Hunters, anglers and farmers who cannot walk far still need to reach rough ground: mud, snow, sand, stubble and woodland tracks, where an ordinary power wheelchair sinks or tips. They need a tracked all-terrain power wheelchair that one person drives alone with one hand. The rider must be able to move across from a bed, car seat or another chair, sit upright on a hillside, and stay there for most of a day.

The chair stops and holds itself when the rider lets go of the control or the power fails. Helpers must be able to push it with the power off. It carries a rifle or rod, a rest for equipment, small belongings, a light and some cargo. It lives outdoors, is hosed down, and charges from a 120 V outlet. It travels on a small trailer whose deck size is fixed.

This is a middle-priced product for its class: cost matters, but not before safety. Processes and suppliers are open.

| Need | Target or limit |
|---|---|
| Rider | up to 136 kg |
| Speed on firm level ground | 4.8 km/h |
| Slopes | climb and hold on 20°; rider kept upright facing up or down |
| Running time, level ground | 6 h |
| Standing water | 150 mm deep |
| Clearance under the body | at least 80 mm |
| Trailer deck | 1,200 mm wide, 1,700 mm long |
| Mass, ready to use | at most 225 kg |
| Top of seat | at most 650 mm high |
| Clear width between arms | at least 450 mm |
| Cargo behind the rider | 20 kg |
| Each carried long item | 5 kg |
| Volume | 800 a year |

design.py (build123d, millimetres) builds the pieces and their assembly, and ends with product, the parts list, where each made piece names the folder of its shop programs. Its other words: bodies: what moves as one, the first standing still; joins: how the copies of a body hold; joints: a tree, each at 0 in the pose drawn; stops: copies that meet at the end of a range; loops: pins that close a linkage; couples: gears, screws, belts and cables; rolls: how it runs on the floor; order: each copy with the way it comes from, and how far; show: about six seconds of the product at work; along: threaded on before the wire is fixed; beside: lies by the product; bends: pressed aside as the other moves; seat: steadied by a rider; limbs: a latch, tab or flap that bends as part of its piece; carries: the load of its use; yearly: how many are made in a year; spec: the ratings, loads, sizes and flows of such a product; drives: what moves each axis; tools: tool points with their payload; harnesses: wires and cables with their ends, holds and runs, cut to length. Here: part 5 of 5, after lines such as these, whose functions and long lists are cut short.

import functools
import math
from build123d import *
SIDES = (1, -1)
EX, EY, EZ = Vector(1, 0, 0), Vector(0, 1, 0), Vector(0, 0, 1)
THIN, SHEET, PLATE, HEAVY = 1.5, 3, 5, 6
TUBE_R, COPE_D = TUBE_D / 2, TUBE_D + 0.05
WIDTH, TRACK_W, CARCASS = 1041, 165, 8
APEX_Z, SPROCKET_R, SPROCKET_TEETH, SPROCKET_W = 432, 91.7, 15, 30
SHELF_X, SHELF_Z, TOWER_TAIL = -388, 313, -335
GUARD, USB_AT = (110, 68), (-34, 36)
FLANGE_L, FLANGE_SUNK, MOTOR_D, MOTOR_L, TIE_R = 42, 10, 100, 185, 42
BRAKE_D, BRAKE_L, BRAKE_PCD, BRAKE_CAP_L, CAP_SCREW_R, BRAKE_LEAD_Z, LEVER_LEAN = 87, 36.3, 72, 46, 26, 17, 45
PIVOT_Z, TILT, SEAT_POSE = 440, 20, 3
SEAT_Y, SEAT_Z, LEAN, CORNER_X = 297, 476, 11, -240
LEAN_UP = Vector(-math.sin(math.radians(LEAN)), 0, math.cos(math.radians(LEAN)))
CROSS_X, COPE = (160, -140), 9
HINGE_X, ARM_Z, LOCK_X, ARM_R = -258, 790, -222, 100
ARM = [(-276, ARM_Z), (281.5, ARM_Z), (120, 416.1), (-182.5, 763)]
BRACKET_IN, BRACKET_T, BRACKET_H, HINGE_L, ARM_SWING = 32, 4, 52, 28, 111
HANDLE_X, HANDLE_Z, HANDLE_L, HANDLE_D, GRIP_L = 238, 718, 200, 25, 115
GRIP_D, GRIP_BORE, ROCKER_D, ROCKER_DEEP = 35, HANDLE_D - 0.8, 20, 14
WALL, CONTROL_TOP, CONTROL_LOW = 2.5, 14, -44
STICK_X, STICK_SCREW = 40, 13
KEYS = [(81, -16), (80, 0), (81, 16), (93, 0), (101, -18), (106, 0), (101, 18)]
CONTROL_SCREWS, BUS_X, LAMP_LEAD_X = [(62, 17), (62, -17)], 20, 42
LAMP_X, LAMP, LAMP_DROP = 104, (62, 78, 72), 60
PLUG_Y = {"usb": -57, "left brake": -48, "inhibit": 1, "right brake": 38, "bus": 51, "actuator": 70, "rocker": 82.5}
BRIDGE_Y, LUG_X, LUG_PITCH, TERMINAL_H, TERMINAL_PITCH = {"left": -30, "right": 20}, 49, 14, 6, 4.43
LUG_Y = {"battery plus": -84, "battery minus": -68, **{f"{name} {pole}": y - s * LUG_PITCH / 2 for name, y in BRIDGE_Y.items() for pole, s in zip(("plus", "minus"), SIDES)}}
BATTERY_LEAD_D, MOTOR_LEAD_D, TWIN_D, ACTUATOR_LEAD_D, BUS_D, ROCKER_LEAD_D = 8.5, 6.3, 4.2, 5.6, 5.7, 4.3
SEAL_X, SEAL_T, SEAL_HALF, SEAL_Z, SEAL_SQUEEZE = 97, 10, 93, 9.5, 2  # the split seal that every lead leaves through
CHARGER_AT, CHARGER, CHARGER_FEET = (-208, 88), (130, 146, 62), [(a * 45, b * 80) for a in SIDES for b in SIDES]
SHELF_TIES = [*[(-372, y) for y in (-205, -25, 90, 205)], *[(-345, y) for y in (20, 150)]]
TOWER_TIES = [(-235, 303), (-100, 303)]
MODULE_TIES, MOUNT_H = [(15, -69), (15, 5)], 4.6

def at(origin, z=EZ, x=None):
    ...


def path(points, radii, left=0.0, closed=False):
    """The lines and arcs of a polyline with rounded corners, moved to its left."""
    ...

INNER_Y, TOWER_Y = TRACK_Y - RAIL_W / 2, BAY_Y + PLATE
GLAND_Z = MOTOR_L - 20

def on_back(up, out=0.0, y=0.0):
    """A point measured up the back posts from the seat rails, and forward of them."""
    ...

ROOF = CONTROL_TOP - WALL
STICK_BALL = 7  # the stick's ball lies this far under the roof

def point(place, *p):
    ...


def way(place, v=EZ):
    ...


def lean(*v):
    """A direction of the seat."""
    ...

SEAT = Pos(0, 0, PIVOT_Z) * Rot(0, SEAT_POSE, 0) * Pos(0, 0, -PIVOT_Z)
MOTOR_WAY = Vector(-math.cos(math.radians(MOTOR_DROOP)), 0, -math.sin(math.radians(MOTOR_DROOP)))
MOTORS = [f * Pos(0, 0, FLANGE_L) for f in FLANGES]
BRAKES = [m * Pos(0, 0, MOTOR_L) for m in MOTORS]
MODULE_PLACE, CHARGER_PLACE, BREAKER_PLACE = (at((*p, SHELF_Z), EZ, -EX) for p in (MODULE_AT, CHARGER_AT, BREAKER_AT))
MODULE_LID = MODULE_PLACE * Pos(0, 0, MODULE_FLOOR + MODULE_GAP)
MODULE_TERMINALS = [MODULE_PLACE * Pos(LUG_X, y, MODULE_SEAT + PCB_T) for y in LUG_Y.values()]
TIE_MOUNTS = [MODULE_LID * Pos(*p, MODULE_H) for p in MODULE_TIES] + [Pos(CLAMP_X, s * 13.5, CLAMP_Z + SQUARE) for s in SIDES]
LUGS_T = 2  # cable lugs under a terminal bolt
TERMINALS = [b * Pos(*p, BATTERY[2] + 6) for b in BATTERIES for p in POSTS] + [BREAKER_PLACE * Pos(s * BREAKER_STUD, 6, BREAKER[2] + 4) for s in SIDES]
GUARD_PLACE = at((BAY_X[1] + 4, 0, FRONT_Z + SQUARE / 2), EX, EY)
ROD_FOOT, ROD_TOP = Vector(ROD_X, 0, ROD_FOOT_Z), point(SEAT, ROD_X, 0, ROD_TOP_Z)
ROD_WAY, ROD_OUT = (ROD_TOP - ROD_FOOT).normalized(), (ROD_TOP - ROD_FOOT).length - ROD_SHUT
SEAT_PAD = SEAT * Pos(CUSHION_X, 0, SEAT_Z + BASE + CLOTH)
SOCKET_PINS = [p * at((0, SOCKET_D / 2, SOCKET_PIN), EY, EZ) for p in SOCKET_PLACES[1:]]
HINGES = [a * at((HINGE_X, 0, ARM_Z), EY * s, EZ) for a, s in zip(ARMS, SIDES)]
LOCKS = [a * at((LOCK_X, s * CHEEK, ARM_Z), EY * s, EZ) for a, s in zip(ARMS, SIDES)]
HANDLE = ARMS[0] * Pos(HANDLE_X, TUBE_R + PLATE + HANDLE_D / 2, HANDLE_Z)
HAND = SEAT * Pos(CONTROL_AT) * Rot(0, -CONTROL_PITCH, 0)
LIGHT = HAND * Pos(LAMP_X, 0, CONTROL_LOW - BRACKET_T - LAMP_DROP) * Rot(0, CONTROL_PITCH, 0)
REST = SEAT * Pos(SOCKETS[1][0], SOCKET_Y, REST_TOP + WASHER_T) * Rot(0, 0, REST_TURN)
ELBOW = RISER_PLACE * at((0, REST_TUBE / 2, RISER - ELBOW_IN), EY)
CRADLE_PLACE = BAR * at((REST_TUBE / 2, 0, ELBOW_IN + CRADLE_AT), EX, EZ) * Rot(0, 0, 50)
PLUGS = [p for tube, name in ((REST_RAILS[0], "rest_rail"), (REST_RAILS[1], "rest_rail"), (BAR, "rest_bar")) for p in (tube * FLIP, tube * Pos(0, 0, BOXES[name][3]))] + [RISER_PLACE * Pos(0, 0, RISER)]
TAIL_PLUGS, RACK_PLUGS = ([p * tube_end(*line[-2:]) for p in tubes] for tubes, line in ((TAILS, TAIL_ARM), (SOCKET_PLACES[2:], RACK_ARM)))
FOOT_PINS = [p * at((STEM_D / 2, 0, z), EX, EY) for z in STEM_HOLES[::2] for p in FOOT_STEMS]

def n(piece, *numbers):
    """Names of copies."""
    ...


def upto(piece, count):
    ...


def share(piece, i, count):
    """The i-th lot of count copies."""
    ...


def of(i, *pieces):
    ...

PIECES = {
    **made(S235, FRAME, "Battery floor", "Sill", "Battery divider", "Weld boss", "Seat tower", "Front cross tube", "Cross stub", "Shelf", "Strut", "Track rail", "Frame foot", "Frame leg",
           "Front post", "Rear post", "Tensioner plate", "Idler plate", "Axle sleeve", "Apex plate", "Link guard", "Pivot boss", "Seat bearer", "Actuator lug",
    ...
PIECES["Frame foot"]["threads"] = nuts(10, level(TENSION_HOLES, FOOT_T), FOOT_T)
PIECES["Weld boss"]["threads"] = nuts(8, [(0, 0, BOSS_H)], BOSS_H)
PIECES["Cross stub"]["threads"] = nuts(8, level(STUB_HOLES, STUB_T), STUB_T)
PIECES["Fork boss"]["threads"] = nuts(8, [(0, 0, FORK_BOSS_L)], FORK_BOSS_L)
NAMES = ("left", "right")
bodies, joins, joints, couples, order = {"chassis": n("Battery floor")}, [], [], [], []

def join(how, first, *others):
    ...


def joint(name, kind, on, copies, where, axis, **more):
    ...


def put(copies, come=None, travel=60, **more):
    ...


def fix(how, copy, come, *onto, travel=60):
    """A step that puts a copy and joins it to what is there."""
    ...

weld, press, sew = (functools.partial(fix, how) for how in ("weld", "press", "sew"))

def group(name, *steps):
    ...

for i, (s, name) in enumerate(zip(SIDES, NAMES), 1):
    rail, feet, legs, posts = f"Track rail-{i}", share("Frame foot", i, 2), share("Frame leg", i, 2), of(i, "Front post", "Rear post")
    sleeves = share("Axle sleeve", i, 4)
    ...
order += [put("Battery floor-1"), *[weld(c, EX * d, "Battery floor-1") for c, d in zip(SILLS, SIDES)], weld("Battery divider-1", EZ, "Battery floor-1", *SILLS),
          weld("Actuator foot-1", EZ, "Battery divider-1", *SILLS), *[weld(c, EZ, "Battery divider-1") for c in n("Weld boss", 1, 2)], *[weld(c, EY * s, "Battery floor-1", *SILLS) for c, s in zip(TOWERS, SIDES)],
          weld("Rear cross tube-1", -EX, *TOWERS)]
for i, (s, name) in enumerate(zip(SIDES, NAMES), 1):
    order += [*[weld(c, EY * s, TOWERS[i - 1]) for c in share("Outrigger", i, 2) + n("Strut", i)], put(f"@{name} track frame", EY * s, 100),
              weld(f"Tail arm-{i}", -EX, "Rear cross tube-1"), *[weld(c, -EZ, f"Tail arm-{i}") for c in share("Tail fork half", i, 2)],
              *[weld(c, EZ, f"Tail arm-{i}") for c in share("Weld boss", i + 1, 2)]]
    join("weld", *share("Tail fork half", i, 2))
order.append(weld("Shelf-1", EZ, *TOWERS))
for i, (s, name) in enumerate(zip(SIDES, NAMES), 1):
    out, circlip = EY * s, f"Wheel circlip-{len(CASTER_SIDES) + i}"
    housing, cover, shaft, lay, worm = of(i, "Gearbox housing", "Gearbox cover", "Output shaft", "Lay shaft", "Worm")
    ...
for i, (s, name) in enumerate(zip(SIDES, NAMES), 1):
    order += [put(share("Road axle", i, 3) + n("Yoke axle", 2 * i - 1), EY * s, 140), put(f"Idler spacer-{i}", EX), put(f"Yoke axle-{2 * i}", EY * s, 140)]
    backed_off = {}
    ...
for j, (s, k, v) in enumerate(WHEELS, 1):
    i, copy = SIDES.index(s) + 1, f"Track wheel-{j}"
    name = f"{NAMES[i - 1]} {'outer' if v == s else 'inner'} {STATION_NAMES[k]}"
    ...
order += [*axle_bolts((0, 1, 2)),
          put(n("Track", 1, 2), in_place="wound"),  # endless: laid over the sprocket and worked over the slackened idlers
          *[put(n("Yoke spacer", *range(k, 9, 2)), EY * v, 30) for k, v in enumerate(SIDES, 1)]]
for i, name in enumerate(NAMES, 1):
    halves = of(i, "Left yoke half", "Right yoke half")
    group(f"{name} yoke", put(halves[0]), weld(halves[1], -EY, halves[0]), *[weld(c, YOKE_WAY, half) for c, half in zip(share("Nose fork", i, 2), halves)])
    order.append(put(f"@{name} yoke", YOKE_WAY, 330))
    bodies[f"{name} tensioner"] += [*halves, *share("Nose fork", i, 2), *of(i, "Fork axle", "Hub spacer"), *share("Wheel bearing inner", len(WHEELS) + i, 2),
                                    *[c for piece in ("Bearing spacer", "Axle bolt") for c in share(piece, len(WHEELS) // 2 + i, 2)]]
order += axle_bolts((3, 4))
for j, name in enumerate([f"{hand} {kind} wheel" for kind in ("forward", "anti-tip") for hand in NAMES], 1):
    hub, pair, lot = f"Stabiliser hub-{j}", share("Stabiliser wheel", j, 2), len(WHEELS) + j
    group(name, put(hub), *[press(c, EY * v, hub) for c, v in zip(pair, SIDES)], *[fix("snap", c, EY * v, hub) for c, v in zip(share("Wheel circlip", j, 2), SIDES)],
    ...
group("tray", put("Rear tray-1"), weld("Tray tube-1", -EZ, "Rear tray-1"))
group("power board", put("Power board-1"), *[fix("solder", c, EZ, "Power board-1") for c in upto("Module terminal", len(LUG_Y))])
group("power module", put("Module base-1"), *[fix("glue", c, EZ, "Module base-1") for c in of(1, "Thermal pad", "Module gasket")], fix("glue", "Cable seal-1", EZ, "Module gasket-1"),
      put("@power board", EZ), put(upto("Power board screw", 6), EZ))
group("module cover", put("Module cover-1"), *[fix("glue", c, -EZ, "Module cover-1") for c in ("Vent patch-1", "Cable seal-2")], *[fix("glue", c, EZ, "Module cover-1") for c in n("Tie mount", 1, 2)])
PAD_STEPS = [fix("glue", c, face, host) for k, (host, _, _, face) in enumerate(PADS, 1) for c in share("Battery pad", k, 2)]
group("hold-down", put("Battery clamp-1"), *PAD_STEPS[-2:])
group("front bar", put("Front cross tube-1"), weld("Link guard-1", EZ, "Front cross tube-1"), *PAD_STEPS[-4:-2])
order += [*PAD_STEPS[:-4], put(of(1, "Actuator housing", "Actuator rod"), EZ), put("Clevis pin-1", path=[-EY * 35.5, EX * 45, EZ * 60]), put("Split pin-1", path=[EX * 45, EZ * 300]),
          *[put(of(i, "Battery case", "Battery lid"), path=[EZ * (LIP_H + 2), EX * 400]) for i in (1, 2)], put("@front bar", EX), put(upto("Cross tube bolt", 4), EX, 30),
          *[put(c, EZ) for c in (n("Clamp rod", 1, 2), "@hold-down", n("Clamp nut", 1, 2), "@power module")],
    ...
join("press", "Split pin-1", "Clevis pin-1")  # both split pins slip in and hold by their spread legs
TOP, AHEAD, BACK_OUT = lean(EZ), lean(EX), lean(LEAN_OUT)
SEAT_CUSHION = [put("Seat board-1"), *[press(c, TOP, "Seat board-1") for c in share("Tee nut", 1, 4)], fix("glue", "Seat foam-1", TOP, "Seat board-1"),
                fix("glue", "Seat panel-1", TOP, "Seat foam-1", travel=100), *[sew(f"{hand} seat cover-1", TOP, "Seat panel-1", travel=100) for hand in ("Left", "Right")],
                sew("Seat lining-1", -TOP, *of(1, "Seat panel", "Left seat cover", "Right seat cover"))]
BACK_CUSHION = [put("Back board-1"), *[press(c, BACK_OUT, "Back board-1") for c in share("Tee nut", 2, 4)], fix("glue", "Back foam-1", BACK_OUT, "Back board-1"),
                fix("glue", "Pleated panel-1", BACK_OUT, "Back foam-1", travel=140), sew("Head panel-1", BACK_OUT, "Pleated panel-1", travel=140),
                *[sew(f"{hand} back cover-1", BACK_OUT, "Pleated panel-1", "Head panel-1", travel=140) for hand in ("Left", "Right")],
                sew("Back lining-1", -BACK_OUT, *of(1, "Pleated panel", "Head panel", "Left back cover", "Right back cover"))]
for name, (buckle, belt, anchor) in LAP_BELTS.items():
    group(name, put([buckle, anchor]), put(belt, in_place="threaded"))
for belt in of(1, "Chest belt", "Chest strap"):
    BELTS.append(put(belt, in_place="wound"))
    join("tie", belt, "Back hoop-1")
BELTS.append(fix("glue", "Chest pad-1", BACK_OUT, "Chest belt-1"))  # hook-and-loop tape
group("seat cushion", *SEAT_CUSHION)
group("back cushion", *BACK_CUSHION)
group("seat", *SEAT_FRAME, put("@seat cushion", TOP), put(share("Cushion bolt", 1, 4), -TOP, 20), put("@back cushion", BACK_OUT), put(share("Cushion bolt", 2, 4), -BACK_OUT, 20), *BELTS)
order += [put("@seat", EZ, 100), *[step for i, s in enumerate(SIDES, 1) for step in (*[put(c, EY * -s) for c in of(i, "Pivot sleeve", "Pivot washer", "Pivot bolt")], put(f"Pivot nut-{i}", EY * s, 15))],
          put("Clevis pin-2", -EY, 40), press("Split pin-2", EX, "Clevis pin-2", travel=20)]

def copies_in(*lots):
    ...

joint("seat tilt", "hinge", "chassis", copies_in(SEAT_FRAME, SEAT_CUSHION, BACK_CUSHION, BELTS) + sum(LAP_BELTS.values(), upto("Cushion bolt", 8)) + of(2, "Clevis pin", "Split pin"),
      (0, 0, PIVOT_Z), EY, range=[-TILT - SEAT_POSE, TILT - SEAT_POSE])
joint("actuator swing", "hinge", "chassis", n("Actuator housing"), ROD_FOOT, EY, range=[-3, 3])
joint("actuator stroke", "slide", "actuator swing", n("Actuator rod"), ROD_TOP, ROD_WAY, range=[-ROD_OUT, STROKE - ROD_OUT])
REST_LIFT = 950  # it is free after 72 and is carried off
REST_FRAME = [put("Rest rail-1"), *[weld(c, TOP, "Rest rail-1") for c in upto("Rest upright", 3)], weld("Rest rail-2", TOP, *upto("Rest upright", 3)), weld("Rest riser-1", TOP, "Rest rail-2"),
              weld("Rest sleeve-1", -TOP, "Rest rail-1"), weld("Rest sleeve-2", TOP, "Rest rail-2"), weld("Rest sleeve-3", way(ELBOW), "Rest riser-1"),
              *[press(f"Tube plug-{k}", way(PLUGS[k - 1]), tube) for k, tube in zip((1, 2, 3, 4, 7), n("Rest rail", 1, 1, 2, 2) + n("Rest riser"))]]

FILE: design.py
REST_TOP_BAR = [put("Rest bar-1"), weld("Rest sleeve-4", way(ELBOW), "Rest bar-1"), weld("Rest sleeve-5", way(CRADLE_PLACE), "Rest bar-1"),
                *[press(f"Tube plug-{k}", way(PLUGS[k - 1]), "Rest bar-1") for k in (5, 6)], put("Rest cradle-1", way(CRADLE_PLACE)), put("Cradle bolt-1", way(CRADLE_PLACE)),
                put("Rest nut-2", -way(CRADLE_PLACE))]
group("rest frame", *REST_FRAME)
group("rest bar", *REST_TOP_BAR)
group("equipment rest", put("Rest post-1"), *[weld(c, TOP, "Rest post-1") for c in ("Weld boss-7", "Rest collar-1")], *[put(c, TOP, 120) for c in ("Friction washer-1", "@rest frame", "Friction washer-2", "Swivel bolt-1")],
      *[put(c, way(ELBOW)) for c in ("Elbow washer-1", "@rest bar", "Elbow washer-2", "Elbow bolt-1")], put("Rest nut-1", -way(ELBOW)))
joint("rest pin", "slide", "seat tilt", n("Socket pin"), SOCKET_PINS[0].position, way(SOCKET_PINS[0]), range=[0, 45], loose=True)
joint("rest post", "slide", "seat tilt", of(1, "Rest post", "Rest collar", "Swivel bolt") + n("Weld boss", 7) + n("Friction washer", 1, 2), REST.position, TOP, range=[0, REST_LIFT], loose=True, after={"rest pin": 45})
joint("rest swivel", "hinge", "rest post", copies_in(REST_FRAME) + of(1, "Elbow bolt", "Rest nut") + n("Elbow washer", 1, 2), REST.position, TOP, holds_by=["Friction washer-1", "Rest rail-1"])
joint("rest elevation", "hinge", "rest swivel", copies_in(REST_TOP_BAR), ELBOW.position, -way(ELBOW), range=[-2, 270], holds_by=["Elbow washer-1", "Rest bar-1"])  # set with its bolt slack

# Hand control
HAND_UP = way(HAND)
group("key board", put("Key board-1"), fix("solder", "Display-1", HAND_UP, "Key board-1"))
CONTROL_BOTTOM = [put("Control bottom-1"), put("Bus socket-1", -HAND_UP), put("Bus socket nut-1", HAND_UP), fix("snap", "Lamp grommet-1", -HAND_UP, "Control bottom-1"),
                  *[fix("glue", c, HAND_UP, "Control bottom-1") for c in ("Vent patch-2", "Control seal-1")]]
group("control bottom", *CONTROL_BOTTOM)
HAND_CONTROL = [put("Control top-1"), put(of(1, "Joystick base", "Joystick stick"), -HAND_UP, 70), put(upto("Joystick screw", 4), HAND_UP), fix("glue", "Joystick boot-1", HAND_UP, "Control top-1"),
                press("Joystick knob-1", HAND_UP, "Joystick stick-1"), fix("glue", "Fascia-1", HAND_UP, "Control top-1"),
                *[put(c, -HAND_UP) for c in ("Keypad-1", "@key board", upto("Key board screw", 4), "@control bottom", upto("Shell screw", 4))]]
group("hand control", *HAND_CONTROL)
STICK = of(1, "Joystick stick", "Joystick knob")

# Arms
ARM_STEEL = {1: [weld("Handle plate-1", EY, "Arm loop-1"), weld("Grab handle-1", EY, "Handle plate-1"), weld("Handle top-1", TOP, "Grab handle-1"), weld("Handle bottom-1", -TOP, "Grab handle-1")],
             2: [weld("Control bracket-1", -EY, "Arm loop-2")]}
ARM_FITTINGS = {1: [press("Handle grip-1", TOP, "Grab handle-1", travel=130), fix("snap", "Handle grommet-1", -TOP, "Handle bottom-1")],
                2: [put("Light bolt-1", HAND_UP), put(of(1, "Work light", "Light stirrup") + upto("Light lens", 4), -HAND_UP), put("Light nut-1", path=[-HAND_UP * 10, -way(HAND, EX) * 60]),
                    put("@hand control", HAND_UP), put(n("Control screw", 1, 2), -HAND_UP, 20)]}
for i, (s, name) in enumerate(zip(SIDES, NAMES), 1):
    out, loop, cover, back = EY * s, *of(i, "Arm loop", "Arm cover", "Bag back")
    arm = [put(loop), weld(f"Arm gusset-{i}", out, loop), weld(f"Hinge sleeve-{i}", out, loop), *ARM_STEEL[i], fix("glue", f"Arm foam-{i}", TOP, loop), put(cover, in_place="wound"),
           sew(back, lean(0, 0.6 * s, -0.8), cover, travel=30), sew(f"{name.title()} bag-1", out, back), sew(f"Bag flap-{i}", out, cover),
           sew(f"Bag strip-{i}", out, f"{name.title()} bag-1"), *[sew(c, TOP, cover) for c in share("Arm cover end", i, 2)], *ARM_FITTINGS[i]]
    join("glue", cover, f"Arm foam-{i}")  # the cover closes with hook-and-loop tape
    group(f"{name} arm", *arm)
    hinge = [put(share("Hinge washer", i, 2), TOP, 30), put(f"Hinge bolt-{i}", out), put(f"Hinge nut-{i}", -out, 15)]
    order += [put(f"@{name} arm", AHEAD, 90), *hinge, put(f"Arm lock pin-{i}", out)]
    bodies["seat tilt"] += copies_in(hinge)
    joint(f"{name} arm pin", "slide", "seat tilt", n("Arm lock pin", i), LOCKS[i - 1].position, out, range=[0, 55], loose=True)
    joint(f"{name} arm", "hinge", "seat tilt", copies_in(arm), HINGES[i - 1].position, -EY, range=[0, ARM_SWING], holds_by=[f"Hinge washer-{2 * i}", f"Hinge sleeve-{i}"],
          after={f"{name} arm pin": 55, **({"rest pin": 45, "rest post": REST_LIFT} if s > 0 else {})})
order.append(fix("snap", "Tilt rocker-1", TOP, "Handle top-1"))
bodies["left arm"] += n("Tilt rocker")
bodies["right arm"] += [c for c in copies_in(HAND_CONTROL, CONTROL_BOTTOM) if c not in STICK] + of(1, "Key board", "Display")
joint("joystick", "ball", "right arm", STICK, point(HAND, STICK_X, 0, ROOF - STICK_BALL), HAND_UP, range=[-18, 18], holds_by=of(1, "Joystick stick", "Joystick base"))

order += [put("@equipment rest", TOP, 80), put("Socket pin-1", way(SOCKET_PINS[0]), 45)]
for i in (1, 2):
    join("overmould", f"Rack fork-{i}", *of(i, "Fork core", "Fork boss"))
    group(f"fork {i}", put(f"Fork boss-{i}"), weld(f"Fork core-{i}", TOP, f"Fork boss-{i}"), put(f"Rack fork-{i}", in_place="poured"))  # pressed and vulcanised round the steel
    rack = [put(f"Rack arm-{i}"), put(f"@fork {i}", TOP), put(f"Fork stud-{i}", -TOP, 46), put(f"Rack strap-{i}", in_place="tied"),
            press(f"Rack plug-{i}", way(RACK_PLUGS[i - 1]), f"Rack arm-{i}")]
    join("tie", f"Rack strap-{i}", f"Rack fork-{i}")  # its eyes are stretched over the prongs' balls
    group(f"rack {i}", *rack)
    order += [put(f"@rack {i}", TOP, 80), put(f"Socket pin-{i + 1}", way(SOCKET_PINS[i]), 45)]
    bodies["seat tilt"] += copies_in(rack) + of(i, "Rack fork", "Fork core", "Fork boss")  # a rack lifts out once its pin is pulled
    joint(f"rack pin {i}", "slide", "seat tilt", n("Socket pin", i + 1), SOCKET_PINS[i].position, way(SOCKET_PINS[i]), range=[0, 45], loose=True)

FOOTREST_STEPS = [put("Footrest loop-1"), weld("Footrest mesh-1", EZ, "Footrest loop-1"), *[weld(f"Footrest lug-{i}", -EZ, "Footrest loop-1") for i in (1, 2)],
                  *[weld(f"Footrest stem-{i}", EZ, f"Footrest lug-{i}") for i in (1, 2)]]
CALF_STEPS = [put("Strap slider-3"), put("Calf strap-1", in_place="threaded")]
for k, pin in enumerate(FOOT_PINS, 1):
    FOOTREST_STEPS.append(put(f"Footrest pin-{k}", way(pin)))
    joint(f"footrest pin {k}", "slide", "chassis", n("Footrest pin", k), pin.position, way(pin), range=[0, 45], loose=True)
group("footrest", *FOOTREST_STEPS)
group("calf strap", *CALF_STEPS)
order += [put("@footrest", EY), put("@calf strap", EY)]


# ---------------------------------------------------------------- wiring
# Rails: VBAT, 24 V 70 A, from two batteries in series through the 70 A breaker to J1 and J11; +24V, behind the two main relays, for bridges and brakes;
# +24V_LOGIC and +24V_USB, behind the on/off switch and each fused at 2 A; +12V (gate drivers, relays) and +3V3, 0.6 A each, from converters.
# Drive motors, 32 A, and 70 A for 10 s, together held to 60 A from the battery: full bridges, J2 and J12, J3 and J13, by the motor leads.
# Before the limit folds back below what a motor is drawing, the controller stops the chair and drops the brakes until the full 70 A is allowed again.
# Brakes, 0.3 A, each in series with its freewheel switch: low-side switches and a shunt, J5 and J6, by the motor leads.
# Actuator, 4 A: full bridge and 7 A fuse, J4, and USB outlet, J10, by the front loom. Charger's drive inhibit: J9, by its own lead.
# Hand control (CAN and the power key's own wire), J7, and tilt rocker, J8, by the seat loom; joystick and work light hang on the key board.
# The power key, the watchdog, overvoltage or the breaker drops the relays without the program, which cuts the drives and lets the brakes close.

def socket(ref, board="Power board-1", **more):
    return {"board": board, "ref": ref, **more}


def end(copy, by, where, out, **more):
    return {"on": copy, "by": by, "at": where, "out": out, **more}


def lug(k, out, layer=0):
    """A ring under the k-th terminal bolt."""
    copy = ("Battery lid-1", "Battery lid-2", "Main breaker-1")[k // 2]
    return end(copy, "ring M6", point(TERMINALS[k], 0, 0, layer * LUGS_T / 2), Vector(out).normalized(), row=EZ)


def module_lug(name, **more):
    k = list(LUG_Y).index(name)
    return end(f"Module terminal-{k + 1}", "ring M5", point(MODULE_TERMINALS[k], 0, 0, TERMINAL_H), -EX, row=EZ, **more)


def sealed(*names):
    """The cable seal grips each lead in its notch."""
    return {f"{name} seal": {"by": "Cable seal-1", "at": point(MODULE_LID, SEAL_X, (PLUG_Y | LUG_Y)[name], SEAL_Z), "along": EX, **ON_COVER} for name in names}


def twin(mm2, d, first, last, amps, *nets):
    return {"kind": f"2x{mm2} cable", "d": d, "from": first, "to": last, "cores": [[net, pin, pin, colour, amps] for net, pin, colour in zip(nets, "12", ("brown", "blue"))]}


def tie(copy, where, along):
    return {"tie": copy, "at": where, "along": along}


def shelf_tie(k, d):
    x, y = SHELF_TIES[k]
    return tie("Shelf-1", (x, y, SHELF_Z + d / 2), EY)


def mount_tie(k, d):
    return tie(f"Tie mount-{k + 1}", point(TIE_MOUNTS[k], 0, 0, MOUNT_H + d / 2), EX)


def tube_tie(copy, middle, off, along, d):
    """Beside a tube of the seat or an arm."""
    return tie(copy, point(SEAT, Vector(middle) + off * (TUBE_R + d / 2)), lean(along)) | ON_SEAT


def arm_ties(name, s, d):
    """Up the back post and round the lower part of the arm loop."""
    i, inward, loop = SIDES.index(s) + 1, EY * -s, Pos(0, s * SEAT_Y, 0) * (Plane.XZ * Wire(path(ARM[::-1], ARM_R)))
    ties = {f"{name} post {k}": tube_tie(f"Seat side-{i}", on_back(up, 0, s * SEAT_Y), inward, LEAN_UP, d) for k, up in enumerate((65, 170), 1)}
    for k, (reach, roll) in enumerate(ARM_TIES, 1):
        middle, along = loop @ (reach / loop.length), loop % (reach / loop.length)
        ties[f"{name} arm {k}"] = tube_tie(f"Arm loop-{i}", middle, inward.rotate(Axis((0, 0, 0), along), -s * roll), along, d)
    return ties


def arm_run(name, s):
    return [f"{name} post 1", 105.5, f"{name} post 2", 330, point(SEAT, -215, s * 245, 770), f"{name} arm 1",
            *[word for k, gap in enumerate((150.6, 104, 82, 85, 83), 2) for word in (gap, f"{name} arm {k}")]]


def motor_lead(i, name, plug, ties, reach, gaps):
    s, net, later = SIDES[i], name.upper(), {"after": "Main breaker-1"}
    holds = {f"tie {k}": shelf_tie(k, MOTOR_LOOM_D) | later for k in ties}
    first, poles = next(iter(holds)), {"plus": 38, "minus": 38, "brake": 41}
    spine = [word for hold, gap in zip(holds, gaps) for word in (hold, gap)]
    return {"name": f"{name.title()} motor lead", "after": f"Brake magnet-{i + 1}",
            "ends": {"plus": module_lug(f"{name} plus", **later), "minus": module_lug(f"{name} minus", **later), "brake": socket(plug, out=-EX, keyed="lengths", **later),
                     "motor": end(f"Motor stator-{i + 1}", "lead", point(MOTORS[i], MOTOR_D / 2 + 8, 0, GLAND_Z), EY * -s, row=EZ, pitch=7),
                     "coil": end(f"Brake magnet-{i + 1}", "lead", point(BRAKES[i], BRAKE_D / 2, 0, BRAKE_LEAD_Z), EY * -s, row=MOTOR_WAY, pitch=1.5)},
            "holds": {**holds, **sealed(*[f"{name} {pole}" for pole in poles]), "fork": {"at": (-300, s * 266, 276), "along": EX}},
            "runs": [*[[pole, poles[pole], f"{name} {pole} seal", length, first] for pole, length in zip(poles, reach)],
                     {"via": [*spine, (-358, s * 258, 306), "fork"], "cover": "braid"}, ["fork", 105, "motor"], ["fork", 80, "coil"]],
            "wires": [[net + "A_PHASE", "plus.1", "motor.1", "AWG8 silicone red", MOTOR_AMPS], [net + "_MOTOR", "minus.1", "motor.2", "AWG8 silicone black", MOTOR_AMPS]],
            "cables": [twin(0.25, TWIN_D, "brake", "coil", 0.3, "+24V_BRAKE", net + "_BRAKE")]}


SEAT_LOOM_D, MOTOR_LOOM_D, FRONT_LOOM_D, MOTOR_AMPS, BREAKER_AMPS = 11.6, 13.4, 10.8, 32, 70
ARM_TIES = [(85, 0), (235, 30), (340, 70), (430, 50), (515, 0), (595, -75)]  # from the tube's end; degrees round it from its inner side
ON_COVER, ON_SEAT = {"after": "@module cover"}, {"after": "Arm lock pin-2"}
BUS = [("+24V_LOGIC", "brown", 0.8), ("CANH", "white", 0.05), ("GND", "blue", 0.8), ("CANL", "black", 0.05), ("ON_OFF", "grey", 0.01)]
HARNESSES = [
    motor_lead(0, "left", "J5", (1, 2, 3), (100, 110, 90), (116, 116, 135)),
    motor_lead(1, "right", "J6", (0,), (115, 100, 95), (135,)),
    {"name": "Front loom", "after": "USB outlet nut-1",
     "ends": {"tilt": socket("J4", out=-EX), "feed": socket("J10"),
              "actuator": end("Actuator housing-1", "lead", point(at(ROD_FOOT, ROD_WAY), -46, 0, 155), ROD_WAY, row=EY, pitch=2),
              "usb": end("USB outlet-1", "spade 4.8", point(GUARD_PLACE, *USB_AT, SHEET - 32), -EX, row=EZ, pitch=10)},
     "holds": {**sealed("actuator", "usb"), "module": mount_tie(1, FRONT_LOOM_D) | ON_COVER, "clamp": mount_tie(3, FRONT_LOOM_D)},
     "runs": [["tilt", 43, "actuator seal", 180, (-338, -180, 352), (-300, -150, 370), "module"], ["feed", 35, "usb seal", 175, (-334, -66, 350), (-300, -90, 368), "module"],
              {"via": ["module", 275, (-130, -100, 368), "clamp"], "cover": "braid"}, ["clamp", 135, "actuator"], ["clamp", 185, "usb"]],
     "cables": [twin(0.75, ACTUATOR_LEAD_D, "tilt", "actuator", 4, "TILT_MOTOR", "TILTB_PHASE"), twin(0.25, TWIN_D, "feed", "usb", 1, "+24V_USB", "GND")]},
    {"name": "Inhibit lead", "after": "USB outlet nut-1",
     "ends": {"board": socket("J9"), "charger": end("Charger-1", "lead", point(CHARGER_PLACE, CHARGER[0] / 2, 55, 40), -EX, row=EY, pitch=1.5)},
     "holds": sealed("inhibit"),
     "runs": [["board", 29, "inhibit seal", 260, (-355, -95, 348), (-360, -20, 352), (-320, 30, 353), "charger"]],
     "cables": [twin(0.25, TWIN_D, "board", "charger", 0.01, "INHIBIT", "GND")]},
    {"name": "Plus cable", "after": "USB outlet nut-1",
     "ends": {"module": module_lug("battery plus", mm2=25), "breaker": lug(4, -EX)},  # DIN 46234 5-25 lugs
     "holds": {**sealed("battery plus"), "tie 1": shelf_tie(4, BATTERY_LEAD_D), "tie 2": shelf_tie(5, BATTERY_LEAD_D)},
     "runs": [["module", 38, "battery plus seal", 77, "tie 1", 131, "tie 2", 150, "breaker"]],
     "wires": [["VBAT", "module.1", "breaker.1", "AWG4 silicone red", BREAKER_AMPS]]},
    {"name": "Minus cable", "after": "USB outlet nut-1",
     "ends": {"module": module_lug("battery minus", mm2=25), "minus": lug(3, (-1, 0.3, 0))},
     "holds": {**sealed("battery minus"), "cover": mount_tie(0, BATTERY_LEAD_D) | ON_COVER},
     "runs": [["module", 38, "battery minus seal", 180, (-342, -51, 355), (-305, -50, 376), "cover", 175, (-135, -62, 368), "minus"]],
     "wires": [["GND", "module.1", "minus.1", "AWG4 silicone black", BREAKER_AMPS]]},
    {"name": "Breaker feed", "after": "USB outlet nut-1",
     "ends": {"plus": lug(0, (0, 1, 0)), "breaker": lug(5, EX)},
     "runs": [["plus", 175, "breaker"]],
     "wires": [["B+", "plus.1", "breaker.1", "AWG4 silicone red", BREAKER_AMPS]]},
    {"name": "Battery link", "after": "USB outlet nut-1",
     "ends": {"left": lug(1, (0.6, -1, 0)), "right": lug(2, (0.6, 1, 0))},
     "runs": [["left", 175, (190, 0, 335), "right"]],
     "wires": [["MID", "left.1", "right.1", "AWG4 silicone red", BREAKER_AMPS]]},
    {"name": "Charger leads", "after": "USB outlet nut-1",
     "ends": {"charger": end("Charger-1", "lead", point(CHARGER_PLACE, -CHARGER[0] / 2, 55, 40), EX, row=EY, pitch=5),
              "left plus": lug(0, (1, -1, 0), 1), "left minus": lug(1, -EX, 1), "right plus": lug(2, -EX, 1), "right minus": lug(3, EY, 1)},
     "holds": {"fork": {"at": (-105, 28, 348), "along": EX}, "clamp": mount_tie(2, 6.9)},
     "runs": [["charger", 40, "fork"], ["fork", 85, "left plus"], ["fork", 125, "right minus"], {"via": ["fork", 118, "clamp"], "cover": "braid"},
              ["clamp", 155, "left minus"], ["clamp", 185, (70, -30, 355), "right plus"]],
     "wires": [["B+", "charger.1", "left plus.1", "AWG14 red", 10], ["MID", "charger.2", "left minus.1", "AWG14 black", 10],
               ["MID", "charger.3", "right plus.1", "AWG14 red", 10], ["GND", "charger.4", "right minus.1", "AWG14 black", 10]]},
    {"name": "Seat loom", "after": "USB outlet nut-1",
     "ends": {"bus": socket("J7"), "switch": socket("J8"),
              "control": end("Bus socket-1", "M12 5", point(HAND, BUS_X, 0, CONTROL_LOW - 12), -way(HAND), **ON_SEAT),
              "rocker": end("Tilt rocker-1", "solder", point(HANDLE, 0, 0, HANDLE_L - ROCKER_DEEP), -lean(EZ), row=lean(EX), pitch=5)},
     "holds": {**sealed("bus", "rocker"), **{f"tower {k}": tie("Seat tower-2", (x, -TOWER_Y - SEAT_LOOM_D / 2, z), EX) for k, (x, z) in enumerate(TOWER_TIES, 1)},
               "rail": tube_tie("Seat side-2", (-90, -SEAT_Y, SEAT_Z), -EZ, -EX, SEAT_LOOM_D),
               **{f"cross {k}": tube_tie("Seat cross tube-2", (CROSS_X[1], y, SEAT_Z), -EX, EY, ROCKER_LEAD_D) for k, y in enumerate((-195, -110, 0, 110, 195), 1)},
               **arm_ties("right", -1, BUS_D), **arm_ties("left", 1, ROCKER_LEAD_D),
               "grommet": {"by": "Handle grommet-1", "at": point(HANDLE, 0, 0, THIN / 2), "along": lean(EZ), "after": "Tilt rocker-1"}},
     "runs": [["bus", 29, "bus seal", 230, (-356, -212, 336), (-320, -256, 326), "tower 1"], ["switch", 29, "rocker seal"],
              {"via": ["rocker seal", 178, (-334, -222, 346), (-308, -254, 342), "tower 1"], "cover": "braid"},
              {"via": ["tower 1", 136, "tower 2", 270, (-10, -272, 385), "rail"], "cover": "spiral"},
              ["rail", 205, point(SEAT, -195, -281, 474), *arm_run("right", -1), 115, "control"],
              ["rail", 170, point(SEAT, -160, -275, 458), "cross 1", 85.4, "cross 2", 110.4, "cross 3", 110.4, "cross 4", 85.4, "cross 5", 200,
               point(SEAT, -200, 278, 480), *arm_run("left", 1), 126, "grommet", 188, "rocker"]],
     "cables": [{"kind": "5x0.25 screened robot cable", "d": BUS_D, "from": "bus", "to": "control", "cores": [[net, pin, pin, colour, amps] for pin, (net, colour, amps) in zip("12345", BUS)]},
                {"kind": "3x0.25 robot cable", "d": ROCKER_LEAD_D, "from": "switch", "to": "rocker",
                 "cores": [["TILT_BACK", "1", "1", "brown", 0.01], ["GND", "2", "2", "blue", 0.01], ["TILT_FORWARD", "3", "3", "black", 0.01]]}]},
    {"name": "Joystick lead", "after": "@key board",
     "ends": {"board": socket("J2", "Key board-1"), "stick": end("Joystick base-1", "lead", point(HAND, STICK_X + 10, 0, ROOF - 24), -way(HAND), row=EY, pitch=1.5)},
     "runs": [["board", 40, "stick"]],
     "wires": [[net, f"board.{k}", f"stick.{k}", "AWG28 " + colour, 0.02] for k, (net, colour) in enumerate((("+3V3", "red"), ("STICK_X", "blue"), ("STICK_Y", "yellow"),
                                                                                                                     ("STICK_X2", "green"), ("STICK_Y2", "white"), ("GND", "black")), 1)]},
    {"name": "Socket lead", "after": "@key board",
     "ends": {"board": socket("J1", "Key board-1"), "socket": end("Bus socket-1", "solder", point(HAND, BUS_X, 0, CONTROL_LOW + 7), way(HAND), row=EY, pitch=2.2)},
     "runs": [{"via": ["board", 95, point(HAND, 48, -16, -24), "socket"], "cover": "twisted"}],
     "wires": [[net, f"board.{k}", f"socket.{k}", "AWG26 " + colour, amps] for k, (net, colour, amps) in enumerate(BUS, 1)]},
    {"name": "Lamp lead", "after": "@key board",
     "ends": {"board": socket("J3", "Key board-1", fitted_in_place=True), "lamp": end("Work light-1", "M8 3", point(LIGHT, -LAMP[0] / 2, 0, -15), -way(LIGHT, EX), exit=way(LIGHT), after="@hand control")},
     "holds": {"grommet": {"by": "Lamp grommet-1", "at": point(HAND, LAMP_LEAD_X, 0, CONTROL_LOW + WALL / 2), "along": way(HAND)}},
     "runs": [["board", 55, point(HAND, 56, 10, -26), "grommet"], {"via": ["grommet", 75, "lamp"], "cover": "sleeve"}],
     "wires": [["+24V", "board.1", "lamp.1", "AWG24 red", 0.7], ["LAMP", "board.2", "lamp.3", "AWG24 black", 0.7]]},
]

TURN = 1333 / (2 * math.pi * (SPROCKET_R + CARCASS / 2)) * 360  # degrees a second at 4.8 km/h

product = {
    "name": "Tracked all-terrain power wheelchair",
    "yearly": 800,
    "pieces": PIECES,
    "bodies": bodies,
    "joins": joins,
    "joints": joints,
    "couples": couples,
    "loops": [{"between": ["actuator stroke", "seat tilt"], "at": ROD_TOP, "axis": EY}],
    "stops": [{"joint": f"{name} arm", "at": 0, "between": of(i, "Arm loop", "Seat side")} for i, name in enumerate(NAMES, 1)],
    "limbs": [{"name": f"key {k}", "of": "Keypad-1", "box": [[x - 6, y - 6, -1], [x + 6, y + 6, 7]], "at": (x - 6, y, 0), "axis": EY, "range": [0, 5.5]} for k, (x, y) in enumerate(KEYS, 1)],
    "bends": [of(1, "Joystick boot", "Joystick stick")],
    "rolls": {"along": EX, "wheels": [["left outer middle road wheel", "Track wheel-5"], ["right outer middle road wheel", "Track wheel-16"]], "driven_by": "left outer middle road wheel"},
    # 1.95 N m at 32 A and 4.3 at the limit of 70 A, times 24, at 84%; 6000 N on a lever of 132 at the least
    "drives": [*[{"joint": f"{name} drive", "by": of(i, "Motor stator", "Motor armature"), "rated": 39, "peak": 86, "speed": round(TURN), "brake": True} for i, name in enumerate(NAMES, 1)],
               {"joint": "seat tilt", "by": of(1, "Actuator housing", "Actuator rod"), "rated": 790, "peak": 790, "speed": 2, "brake": True}],
    "tools": [{"on": "Seat panel-1", "at": point(SEAT_PAD, 190, 0, 63), "payload_kg": 136}],
    "carries": [{"on": ["Seat board-1"], "newtons": 1334}],
    "seat": "Seat panel-1",
    "beside": copies_in(FOOTREST_STEPS, CALF_STEPS),
    "harnesses": HARNESSES,
    "order": order,
    "show": [{"move": {"left drive": 360, "right drive": 360}, "seconds": 1.5}, {"move": {"seat tilt": -TILT - SEAT_POSE}, "seconds": 1}, {"move": {"seat tilt": TILT - SEAT_POSE}, "seconds": 1.5},
             {"move": {"seat tilt": 0, "right arm pin": 55}, "seconds": 0.8}, {"move": {"right arm": 90}, "seconds": 1.2}],
    "spec": {"grams": 195000,
             "size": [None, WIDTH, 1092],  # with the seat level, and over the tracks; the yokes' bolts stand 22 further out on each side
             "volts": 24, "watts": 400, "run_hours": 6,  # mean draw on level ground, until the batteries are flat
             "use": "vehicle, outdoor"},
}
